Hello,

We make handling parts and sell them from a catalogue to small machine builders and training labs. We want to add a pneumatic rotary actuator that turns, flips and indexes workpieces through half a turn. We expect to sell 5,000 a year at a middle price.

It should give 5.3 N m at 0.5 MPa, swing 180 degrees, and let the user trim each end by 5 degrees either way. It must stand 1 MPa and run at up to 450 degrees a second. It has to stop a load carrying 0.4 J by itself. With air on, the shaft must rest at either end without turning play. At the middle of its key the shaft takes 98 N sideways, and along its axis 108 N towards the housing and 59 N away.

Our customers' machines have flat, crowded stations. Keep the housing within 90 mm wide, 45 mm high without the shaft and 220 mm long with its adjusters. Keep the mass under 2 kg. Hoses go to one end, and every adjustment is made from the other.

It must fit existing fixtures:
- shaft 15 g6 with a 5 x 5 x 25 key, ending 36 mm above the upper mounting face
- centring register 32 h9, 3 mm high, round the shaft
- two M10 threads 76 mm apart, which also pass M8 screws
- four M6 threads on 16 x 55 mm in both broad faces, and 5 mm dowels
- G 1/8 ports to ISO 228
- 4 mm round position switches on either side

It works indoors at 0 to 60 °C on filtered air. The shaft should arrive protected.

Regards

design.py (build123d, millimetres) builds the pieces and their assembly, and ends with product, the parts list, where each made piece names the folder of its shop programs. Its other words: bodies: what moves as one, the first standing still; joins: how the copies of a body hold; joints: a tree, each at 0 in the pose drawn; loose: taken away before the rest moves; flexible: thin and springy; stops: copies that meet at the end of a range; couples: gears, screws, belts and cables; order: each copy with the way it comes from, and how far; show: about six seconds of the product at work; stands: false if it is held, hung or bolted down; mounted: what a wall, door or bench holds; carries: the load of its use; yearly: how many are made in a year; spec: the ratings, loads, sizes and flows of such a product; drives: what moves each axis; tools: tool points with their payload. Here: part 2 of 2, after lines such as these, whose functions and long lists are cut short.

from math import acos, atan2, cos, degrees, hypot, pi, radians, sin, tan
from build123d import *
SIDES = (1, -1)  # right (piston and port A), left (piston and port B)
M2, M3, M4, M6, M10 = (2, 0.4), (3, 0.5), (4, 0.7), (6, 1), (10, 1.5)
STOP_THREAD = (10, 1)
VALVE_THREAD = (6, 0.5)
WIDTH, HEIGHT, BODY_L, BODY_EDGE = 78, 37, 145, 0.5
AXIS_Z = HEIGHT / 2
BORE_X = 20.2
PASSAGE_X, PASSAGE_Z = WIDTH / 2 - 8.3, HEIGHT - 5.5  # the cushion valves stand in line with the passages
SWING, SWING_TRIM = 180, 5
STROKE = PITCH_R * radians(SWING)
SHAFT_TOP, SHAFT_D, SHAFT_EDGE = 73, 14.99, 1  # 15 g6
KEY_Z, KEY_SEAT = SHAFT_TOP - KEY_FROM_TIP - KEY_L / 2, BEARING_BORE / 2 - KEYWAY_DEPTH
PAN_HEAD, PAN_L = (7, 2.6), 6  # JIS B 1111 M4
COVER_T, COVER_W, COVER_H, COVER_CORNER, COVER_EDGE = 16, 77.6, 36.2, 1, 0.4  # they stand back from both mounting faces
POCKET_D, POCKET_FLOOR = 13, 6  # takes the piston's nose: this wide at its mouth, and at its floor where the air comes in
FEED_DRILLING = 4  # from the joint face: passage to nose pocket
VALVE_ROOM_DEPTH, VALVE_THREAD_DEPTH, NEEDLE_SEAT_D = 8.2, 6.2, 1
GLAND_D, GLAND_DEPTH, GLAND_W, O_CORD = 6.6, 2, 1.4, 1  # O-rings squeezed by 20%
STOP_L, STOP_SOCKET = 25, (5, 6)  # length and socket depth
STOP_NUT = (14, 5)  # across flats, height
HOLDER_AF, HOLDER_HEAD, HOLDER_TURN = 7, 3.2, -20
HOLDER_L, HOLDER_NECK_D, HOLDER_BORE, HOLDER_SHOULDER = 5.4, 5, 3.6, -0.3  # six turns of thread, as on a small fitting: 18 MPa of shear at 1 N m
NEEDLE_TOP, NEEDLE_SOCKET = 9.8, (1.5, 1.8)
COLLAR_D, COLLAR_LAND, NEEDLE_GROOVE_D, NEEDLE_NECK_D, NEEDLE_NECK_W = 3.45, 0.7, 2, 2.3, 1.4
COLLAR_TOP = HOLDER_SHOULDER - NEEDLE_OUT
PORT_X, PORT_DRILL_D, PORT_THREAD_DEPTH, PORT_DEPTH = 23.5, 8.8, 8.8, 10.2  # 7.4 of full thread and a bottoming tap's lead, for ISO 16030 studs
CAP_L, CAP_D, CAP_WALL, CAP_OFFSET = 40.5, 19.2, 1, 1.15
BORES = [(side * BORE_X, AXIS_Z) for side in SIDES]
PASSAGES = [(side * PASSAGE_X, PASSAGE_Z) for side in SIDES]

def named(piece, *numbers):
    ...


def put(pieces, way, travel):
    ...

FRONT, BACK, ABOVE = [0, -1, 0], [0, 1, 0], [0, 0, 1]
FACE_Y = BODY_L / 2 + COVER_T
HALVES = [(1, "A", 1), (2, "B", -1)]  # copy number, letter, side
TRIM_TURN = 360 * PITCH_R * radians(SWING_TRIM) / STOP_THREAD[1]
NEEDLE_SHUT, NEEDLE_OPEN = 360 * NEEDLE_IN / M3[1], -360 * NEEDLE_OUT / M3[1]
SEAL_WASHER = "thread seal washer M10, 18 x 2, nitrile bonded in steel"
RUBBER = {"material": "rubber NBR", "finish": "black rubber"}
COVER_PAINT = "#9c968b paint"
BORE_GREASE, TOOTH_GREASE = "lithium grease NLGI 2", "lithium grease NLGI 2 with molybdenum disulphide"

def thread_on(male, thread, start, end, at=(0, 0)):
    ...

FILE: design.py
def piston_steps(n, side):
    nose, tail = 2 * n - 1, 2 * n
    return [
        {"put": named("Rack piston", n)},
        put(named("Wear ring", nose), FRONT, 30), put(named("Wear ring", tail), BACK, 20),
        put(named("Piston seal", nose), FRONT, 25), put(named("Piston seal", tail), BACK, 15),
        put(named("Seal retainer", n), BACK, 10), put(named("Push-on ring", n), BACK, 10),
        put(named("Magnet", n), [side, 0, 0], 12),
    ]


def valve_steps(n):
    return [
        {"put": named("Cushion needle", n)}, put(named("Needle O-ring", n), BACK, 12), put(named("Valve holder", n), FRONT, 18),
        put(named("Holder O-ring", n), BACK, 14), put(named("Needle nut", n), FRONT, 10),
    ]


def side_joints(n, letter, side):
    """A piston, and the stop screw and cushion needle at its nose, each with its lock nut."""
    stop, valve = [side * BORE_X, -FACE_Y, AXIS_Z], [side * PASSAGE_X, -FACE_Y, PASSAGE_Z]
    # The stop screws and the nuts have the ranges that setting needs; wound further they come off their threads
    return [
        {"name": f"piston {letter}", "type": "slide", "on": "housing", "moves": f"piston {letter}", "at": [side * BORE_X, 0, AXIS_Z],
         "axis": [0, -side, 0], "range": [0, STROKE]},
        {"name": f"stop {letter}", "type": "screw", "on": "housing", "moves": f"stop {letter}", "at": stop, "axis": BACK, "pitch": STOP_THREAD[1],
         "range": [-TRIM_TURN, TRIM_TURN], "after": {f"stop lock {letter}": 540, "swing": SWING / 2}, "holds_by": [f"Stop nut-{n}", f"Seal washer-{n}"]},
        {"name": f"stop lock {letter}", "type": "screw", "on": f"stop {letter}", "moves": f"stop lock {letter}", "at": stop, "axis": FRONT,
         "pitch": STOP_THREAD[1], "range": [0, 540]},
        {"name": f"needle {letter}", "type": "screw", "on": "housing", "moves": f"needle {letter}", "at": valve, "axis": BACK, "pitch": M3[1],
         "range": [NEEDLE_OPEN, NEEDLE_SHUT], "after": {f"needle lock {letter}": 720}, "holds_by": [f"Needle nut-{n}", f"Valve holder-{n}"]},
        {"name": f"needle lock {letter}", "type": "screw", "on": f"needle {letter}", "moves": f"needle lock {letter}", "at": valve, "axis": FRONT,
         "pitch": M3[1], "range": [0, 720]},
    ]


def side_bodies(n, letter):
    return {
        f"piston {letter}": [f"Rack piston-{n}", f"Magnet-{n}", f"Seal retainer-{n}", f"Push-on ring-{n}",
                             *named("Wear ring", 2 * n - 1, 2 * n), *named("Piston seal", 2 * n - 1, 2 * n)],
        f"stop {letter}": [f"Stop screw-{n}"],
        f"stop lock {letter}": [f"Stop nut-{n}"],
        f"needle {letter}": [f"Cushion needle-{n}", f"Needle O-ring-{n}"],
        f"needle lock {letter}": [f"Needle nut-{n}"],
    }


product = {
    "name": "Double-rack pneumatic rotary actuator, size 40, 180 degrees",
    "yearly": 5000,
    "pieces": {
        "Body": {"folder": "body", "material": "aluminium 6063-T6", "finish": "#d6d4ce anodised aluminium"},
        "Adjuster cover": {"folder": "adjuster_cover", "material": "aluminium A356", "finish": COVER_PAINT, "threads": [
            *(thread_on(False, VALVE_THREAD, COVER_T - GLAND_DEPTH, COVER_T - VALVE_THREAD_DEPTH, at) for at in PASSAGES),
            *(thread_on(False, STOP_THREAD, COVER_T, POCKET_FLOOR, at) for at in BORES)]},
        "Port cover": {"folder": "port_cover", "material": "aluminium A380", "finish": COVER_PAINT},
        "Inner plate": {"folder": "inner_plate", "material": "aluminium A380", "finish": "cast aluminium"},
        "Bearing retainer": {"folder": "bearing_retainer", "material": "aluminium 6061-T6", "finish": "polished aluminium"},
        "Pinion shaft": {"folder": "pinion_shaft", "material": "alloy steel 42CrMo4", "finish": "bright steel", "lubricant": TOOTH_GREASE},
        "Rack piston": {"folder": "rack_piston", "material": "stainless steel 303", "finish": "stainless steel", "lubricant": TOOTH_GREASE},
        "Seal retainer": {"folder": "seal_retainer", "material": "aluminium 5052-H32", "finish": "aluminium"},
        "Wear ring": {"folder": "wear_ring", "material": "acetal (POM)", "finish": "white plastic", "flexible": True, "lubricant": BORE_GREASE},
        "Piston seal": {"folder": "piston_seal", **RUBBER, "lubricant": BORE_GREASE},
        "Cushion seal": {"folder": "cushion_seal", **RUBBER, "lubricant": BORE_GREASE},
        "Gasket": {"folder": "gasket", **RUBBER},
        "Plate seal": {"folder": "plate_seal", **RUBBER},
        "Valve holder": {"folder": "valve_holder", "material": "brass C360", "finish": "nickel",
                         "threads": [thread_on(True, VALVE_THREAD, -GLAND_DEPTH, -HOLDER_L), thread_on(False, M3, HOLDER_HEAD, HOLDER_SHOULDER)]},
        "Cushion needle": {"folder": "cushion_needle", "material": "brass C360", "finish": "nickel",
                           "threads": [thread_on(True, M3, NEEDLE_TOP, COLLAR_TOP + NEEDLE_NECK_W)]},
        "Shaft cap": {"folder": "shaft_cap", "material": "LDPE", "finish": "clear", "flexible": True},
        "Bearing inner ring": {"bought": "BEARING 6902"},
        "Bearing outer ring": {"bought": "BEARING 6902"},
        "Key": {"bought": "parallel key DIN6885 A 5 x 5 x 25, steel C45", "material": "steel C45", "finish": "bright steel", "grams": 4.7},
        "Magnet": {"bought": "segment magnet 18 x 5.5 x 4, plastic-bonded ferrite", "material": "ferrite", "finish": "dark grey plastic", "grams": 1.2},
        "Push-on ring": {"bought": "push-on retaining ring (toothed spring clip) for a 14 mm shaft, stainless", "material": "stainless spring steel 301",
                         "finish": "stainless steel", "grams": 0.5, "flexible": True},
        "Cover screw": {"bought": "ISO4762 M6x20", "material": "stainless steel 304", "finish": "stainless steel"},
        "Retainer screw": {"bought": "cross-recessed pan head screw JIS B1111 M4x6", "material": "steel", "finish": "zinc steel", "grams": 1.2,
                           "threads": [thread_on(True, M4, 0, -PAN_L)]},
        "Plate screw": {"bought": "ISO7045 M2x6", "finish": "zinc steel"},
        "Stop screw": {"bought": "socket set screw M10x1 x 25, flat point, zinc plated", "material": "alloy steel 42CrMo4", "finish": "zinc steel", "grams": 13,
                       "threads": [thread_on(True, STOP_THREAD, 0, -STOP_L)]},
        "Stop nut": {"bought": "small hexagon nut M10x1, 14 across flats", "material": "steel", "finish": "zinc steel", "grams": 4,
                     "threads": [thread_on(False, STOP_THREAD, 0, STOP_NUT[1])]},
        "Seal washer": {"bought": SEAL_WASHER, "material": "steel", "finish": "blackened steel", "grams": 2.5},
        "Seal washer lip": {"bought": SEAL_WASHER, **RUBBER, "grams": 0.14},
        "Needle nut": {"bought": "ISO4032 M3", "finish": "nickel"},
        "Holder O-ring": {"bought": "ORING 5x1", **RUBBER},
        "Needle O-ring": {"bought": "ORING 2x1", **RUBBER},
        "Plug ball": {"bought": "BALL 2.5", "finish": "stainless steel"},
    },
    "bodies": {
        "housing": ["Body-1"],
        "shaft": ["Pinion shaft-1", "Key-1", *named("Bearing inner ring", 1, 2)],
        "cap": ["Shaft cap-1"],
        **side_bodies(1, "A"),
        **side_bodies(2, "B"),
    },
    "joins": [
        ["Key-1", "Pinion shaft-1", "press"],
        ["Bearing inner ring-2", "Pinion shaft-1", "press"],
        *([f"Push-on ring-{n}", f"Rack piston-{n}", "clamp"] for n in (1, 2)),
        *([f"Magnet-{n}", f"Rack piston-{n}", "glue"] for n in (1, 2)),
        *([ball, "Adjuster cover-1", "press"] for ball in named("Plug ball", *range(1, 7))),
    ],
    "joints": [
        # As the stop screws are set; they move each end by 5 degrees, for a swing of 170 to 190
        {"name": "swing", "type": "hinge", "on": "housing", "moves": "shaft", "at": [0, 0, AXIS_Z], "axis": [0, 0, -1], "range": [0, SWING]},
        *(joint for half in HALVES for joint in side_joints(*half)),
        {"name": "cap", "type": "slide", "on": "shaft", "moves": "cap", "at": [0, CAP_OFFSET, SHAFT_TOP], "axis": ABOVE, "range": [0, 45], "loose": True},
    ],
    "couples": [{"follows": f"piston {letter}", "drive": "swing", "ratio": STROKE / SWING, "between": [f"Rack piston-{n}", "Pinion shaft-1"]}
                for n, letter, _ in HALVES],
    "stops": [
        {"joint": "swing", "at": 0, "between": ["Rack piston-2", "Stop screw-2"]},
        {"joint": "swing", "at": SWING, "between": ["Rack piston-1", "Stop screw-1"]},
    ],
    # Bores, seals, wear rings and teeth are greased at assembly. At a friction of 0.1 the teeth lose 2%, the rings 4% and the seals 3%.
    # Each piston of 491 mm2 gives 221 N at 0.5 MPa and 90% efficiency. Both on the 12 mm pitch radius give the shaft 5.3 N m,
    # 10.6 N m at 1 MPa, and up to 450 degrees a second. Air is the only supply: the five-port valve, the dump valve
    # and any switches belong to the machine, so there are no cables.
    "drives": [{"joint": f"piston {letter}", "by": ["Body-1", f"Rack piston-{n}"], "rated": 221, "peak": 442, "speed": 94, "brake": False}
               for n, letter, _ in HALVES],
    "tools": [{"on": "Pinion shaft-1", "at": [0, 0, SHAFT_TOP], "payload_kg": 11}],  # 108 N of thrust; the true limit is 0.4 J of energy in the swing
    "carries": [{"on": ["Pinion shaft-1"], "newtons": 108}],
    "order": [
        {"put": ["Body-1"]},
        put(["Bearing outer ring-1", "Bearing inner ring-1"], ABOVE, 45),
        *({"group": f"piston {letter}", "steps": piston_steps(n, side)} for n, letter, side in HALVES),
        put(["@piston A"], BACK, 120),
        put(["@piston B"], FRONT, 110),
        {"group": "shaft", "steps": [{"put": ["Pinion shaft-1"]}, put(["Bearing outer ring-2", "Bearing inner ring-2"], ABOVE, 50)]},
        put(["@shaft"], ABOVE, 45),
        put(["Bearing retainer-1"], ABOVE, 45),
        put(named("Retainer screw", 1, 2, 3, 4), ABOVE, 15),
        {"group": "port end", "steps": [
            {"put": ["Port cover-1"]},
            put(["Plate seal-1"], FRONT, 10),
            put(["Inner plate-1"], FRONT, 10),
            put(["Plate screw-1"], FRONT, 18),
            put(named("Gasket", 3, 4), FRONT, 12),
        ]},
        put(["@port end"], BACK, 15),
        put(named("Cover screw", 4, 5, 6), BACK, 30),
        *({"group": f"valve {letter}", "steps": valve_steps(n)} for n, letter, _ in HALVES),
        {"group": "adjuster end", "steps": [
            {"put": ["Adjuster cover-1"]},
            put(named("Plug ball", 1, 2, 3, 4), ABOVE, 6),
            put(["Plug ball-5"], [1, 0, 0], 6),
            put(["Plug ball-6"], [-1, 0, 0], 6),
            put(named("Cushion seal", 1, 2), BACK, 10),
            put(named("Stop screw", 1, 2), FRONT, 16),
            put(["Seal washer-1", "Seal washer lip-1"], FRONT, 18),
            put(["Seal washer-2", "Seal washer lip-2"], FRONT, 18),
            put(named("Stop nut", 1, 2), FRONT, 16),
            put(["@valve A"], FRONT, 25),
            put(["@valve B"], FRONT, 25),
            put(named("Gasket", 1, 2), BACK, 12),
        ]},
        put(["@adjuster end"], FRONT, 20),
        put(named("Cover screw", 1, 2, 3), FRONT, 42),
        put(["Key-1"], BACK, 8),
        put(["Shaft cap-1"], ABOVE, 40),
    ],
    "show": [
        {"move": {"cap": 45}, "seconds": 0.8},
        {"move": {"swing": SWING}, "seconds": 1.5},
        {"move": {"swing": 0}, "seconds": 1.5},
        {"move": {"swing": SWING}, "seconds": 0.7},
        {"move": {"swing": 0}, "seconds": 0.7},
        {"move": {"cap": 0}, "seconds": 0.8},
    ],
    "stands": False,  # it lies steady on its underside, but works only bolted down
    "mounted": ["Body-1"],
    "spec": {
        "size": [WIDTH, None, None],
        "grams": 1600,
        "mates": [["Port cover-1", "G1/8"], ["Body-1", "M10"], ["Body-1", "M6"]],
        # 491 N is the push of both pistons at 0.5 MPa, given on one of them
        "work": [{"drive": "piston A", "by": "fluid", "out": "swing", "travel": SWING, "newtons": 5300, "rated": 491}],
        "loads": [
            {"on": "Pinion shaft-1", "newtons": 98, "way": [1, 0, 0], "at": [0, 0, KEY_Z]},
            {"on": "Pinion shaft-1", "newtons": 59, "way": ABOVE, "at": [0, 0, SHAFT_TOP]},
            {"joint": "swing", "newton_metres": 10.6},
            {"in": "Body-1", "bar": 10},
            {"in": "Adjuster cover-1", "bar": 24},  # one cushion brakes both pistons
        ],
        # From each port to its near chamber, and to the nose pocket on the other side
        "flows": [{"of": "air", "bar": 10, "in": [side * PORT_X, FACE_Y - 2, AXIS_Z], "out": out, "bore": 1.2} for side in SIDES for out in (
            [side * BORE_X, BODY_L / 2 - 2, AXIS_Z], [-side * (BORE_X + POCKET_D / 2), -BODY_L / 2 - FEED_DRILLING, AXIS_Z])],
    },
}
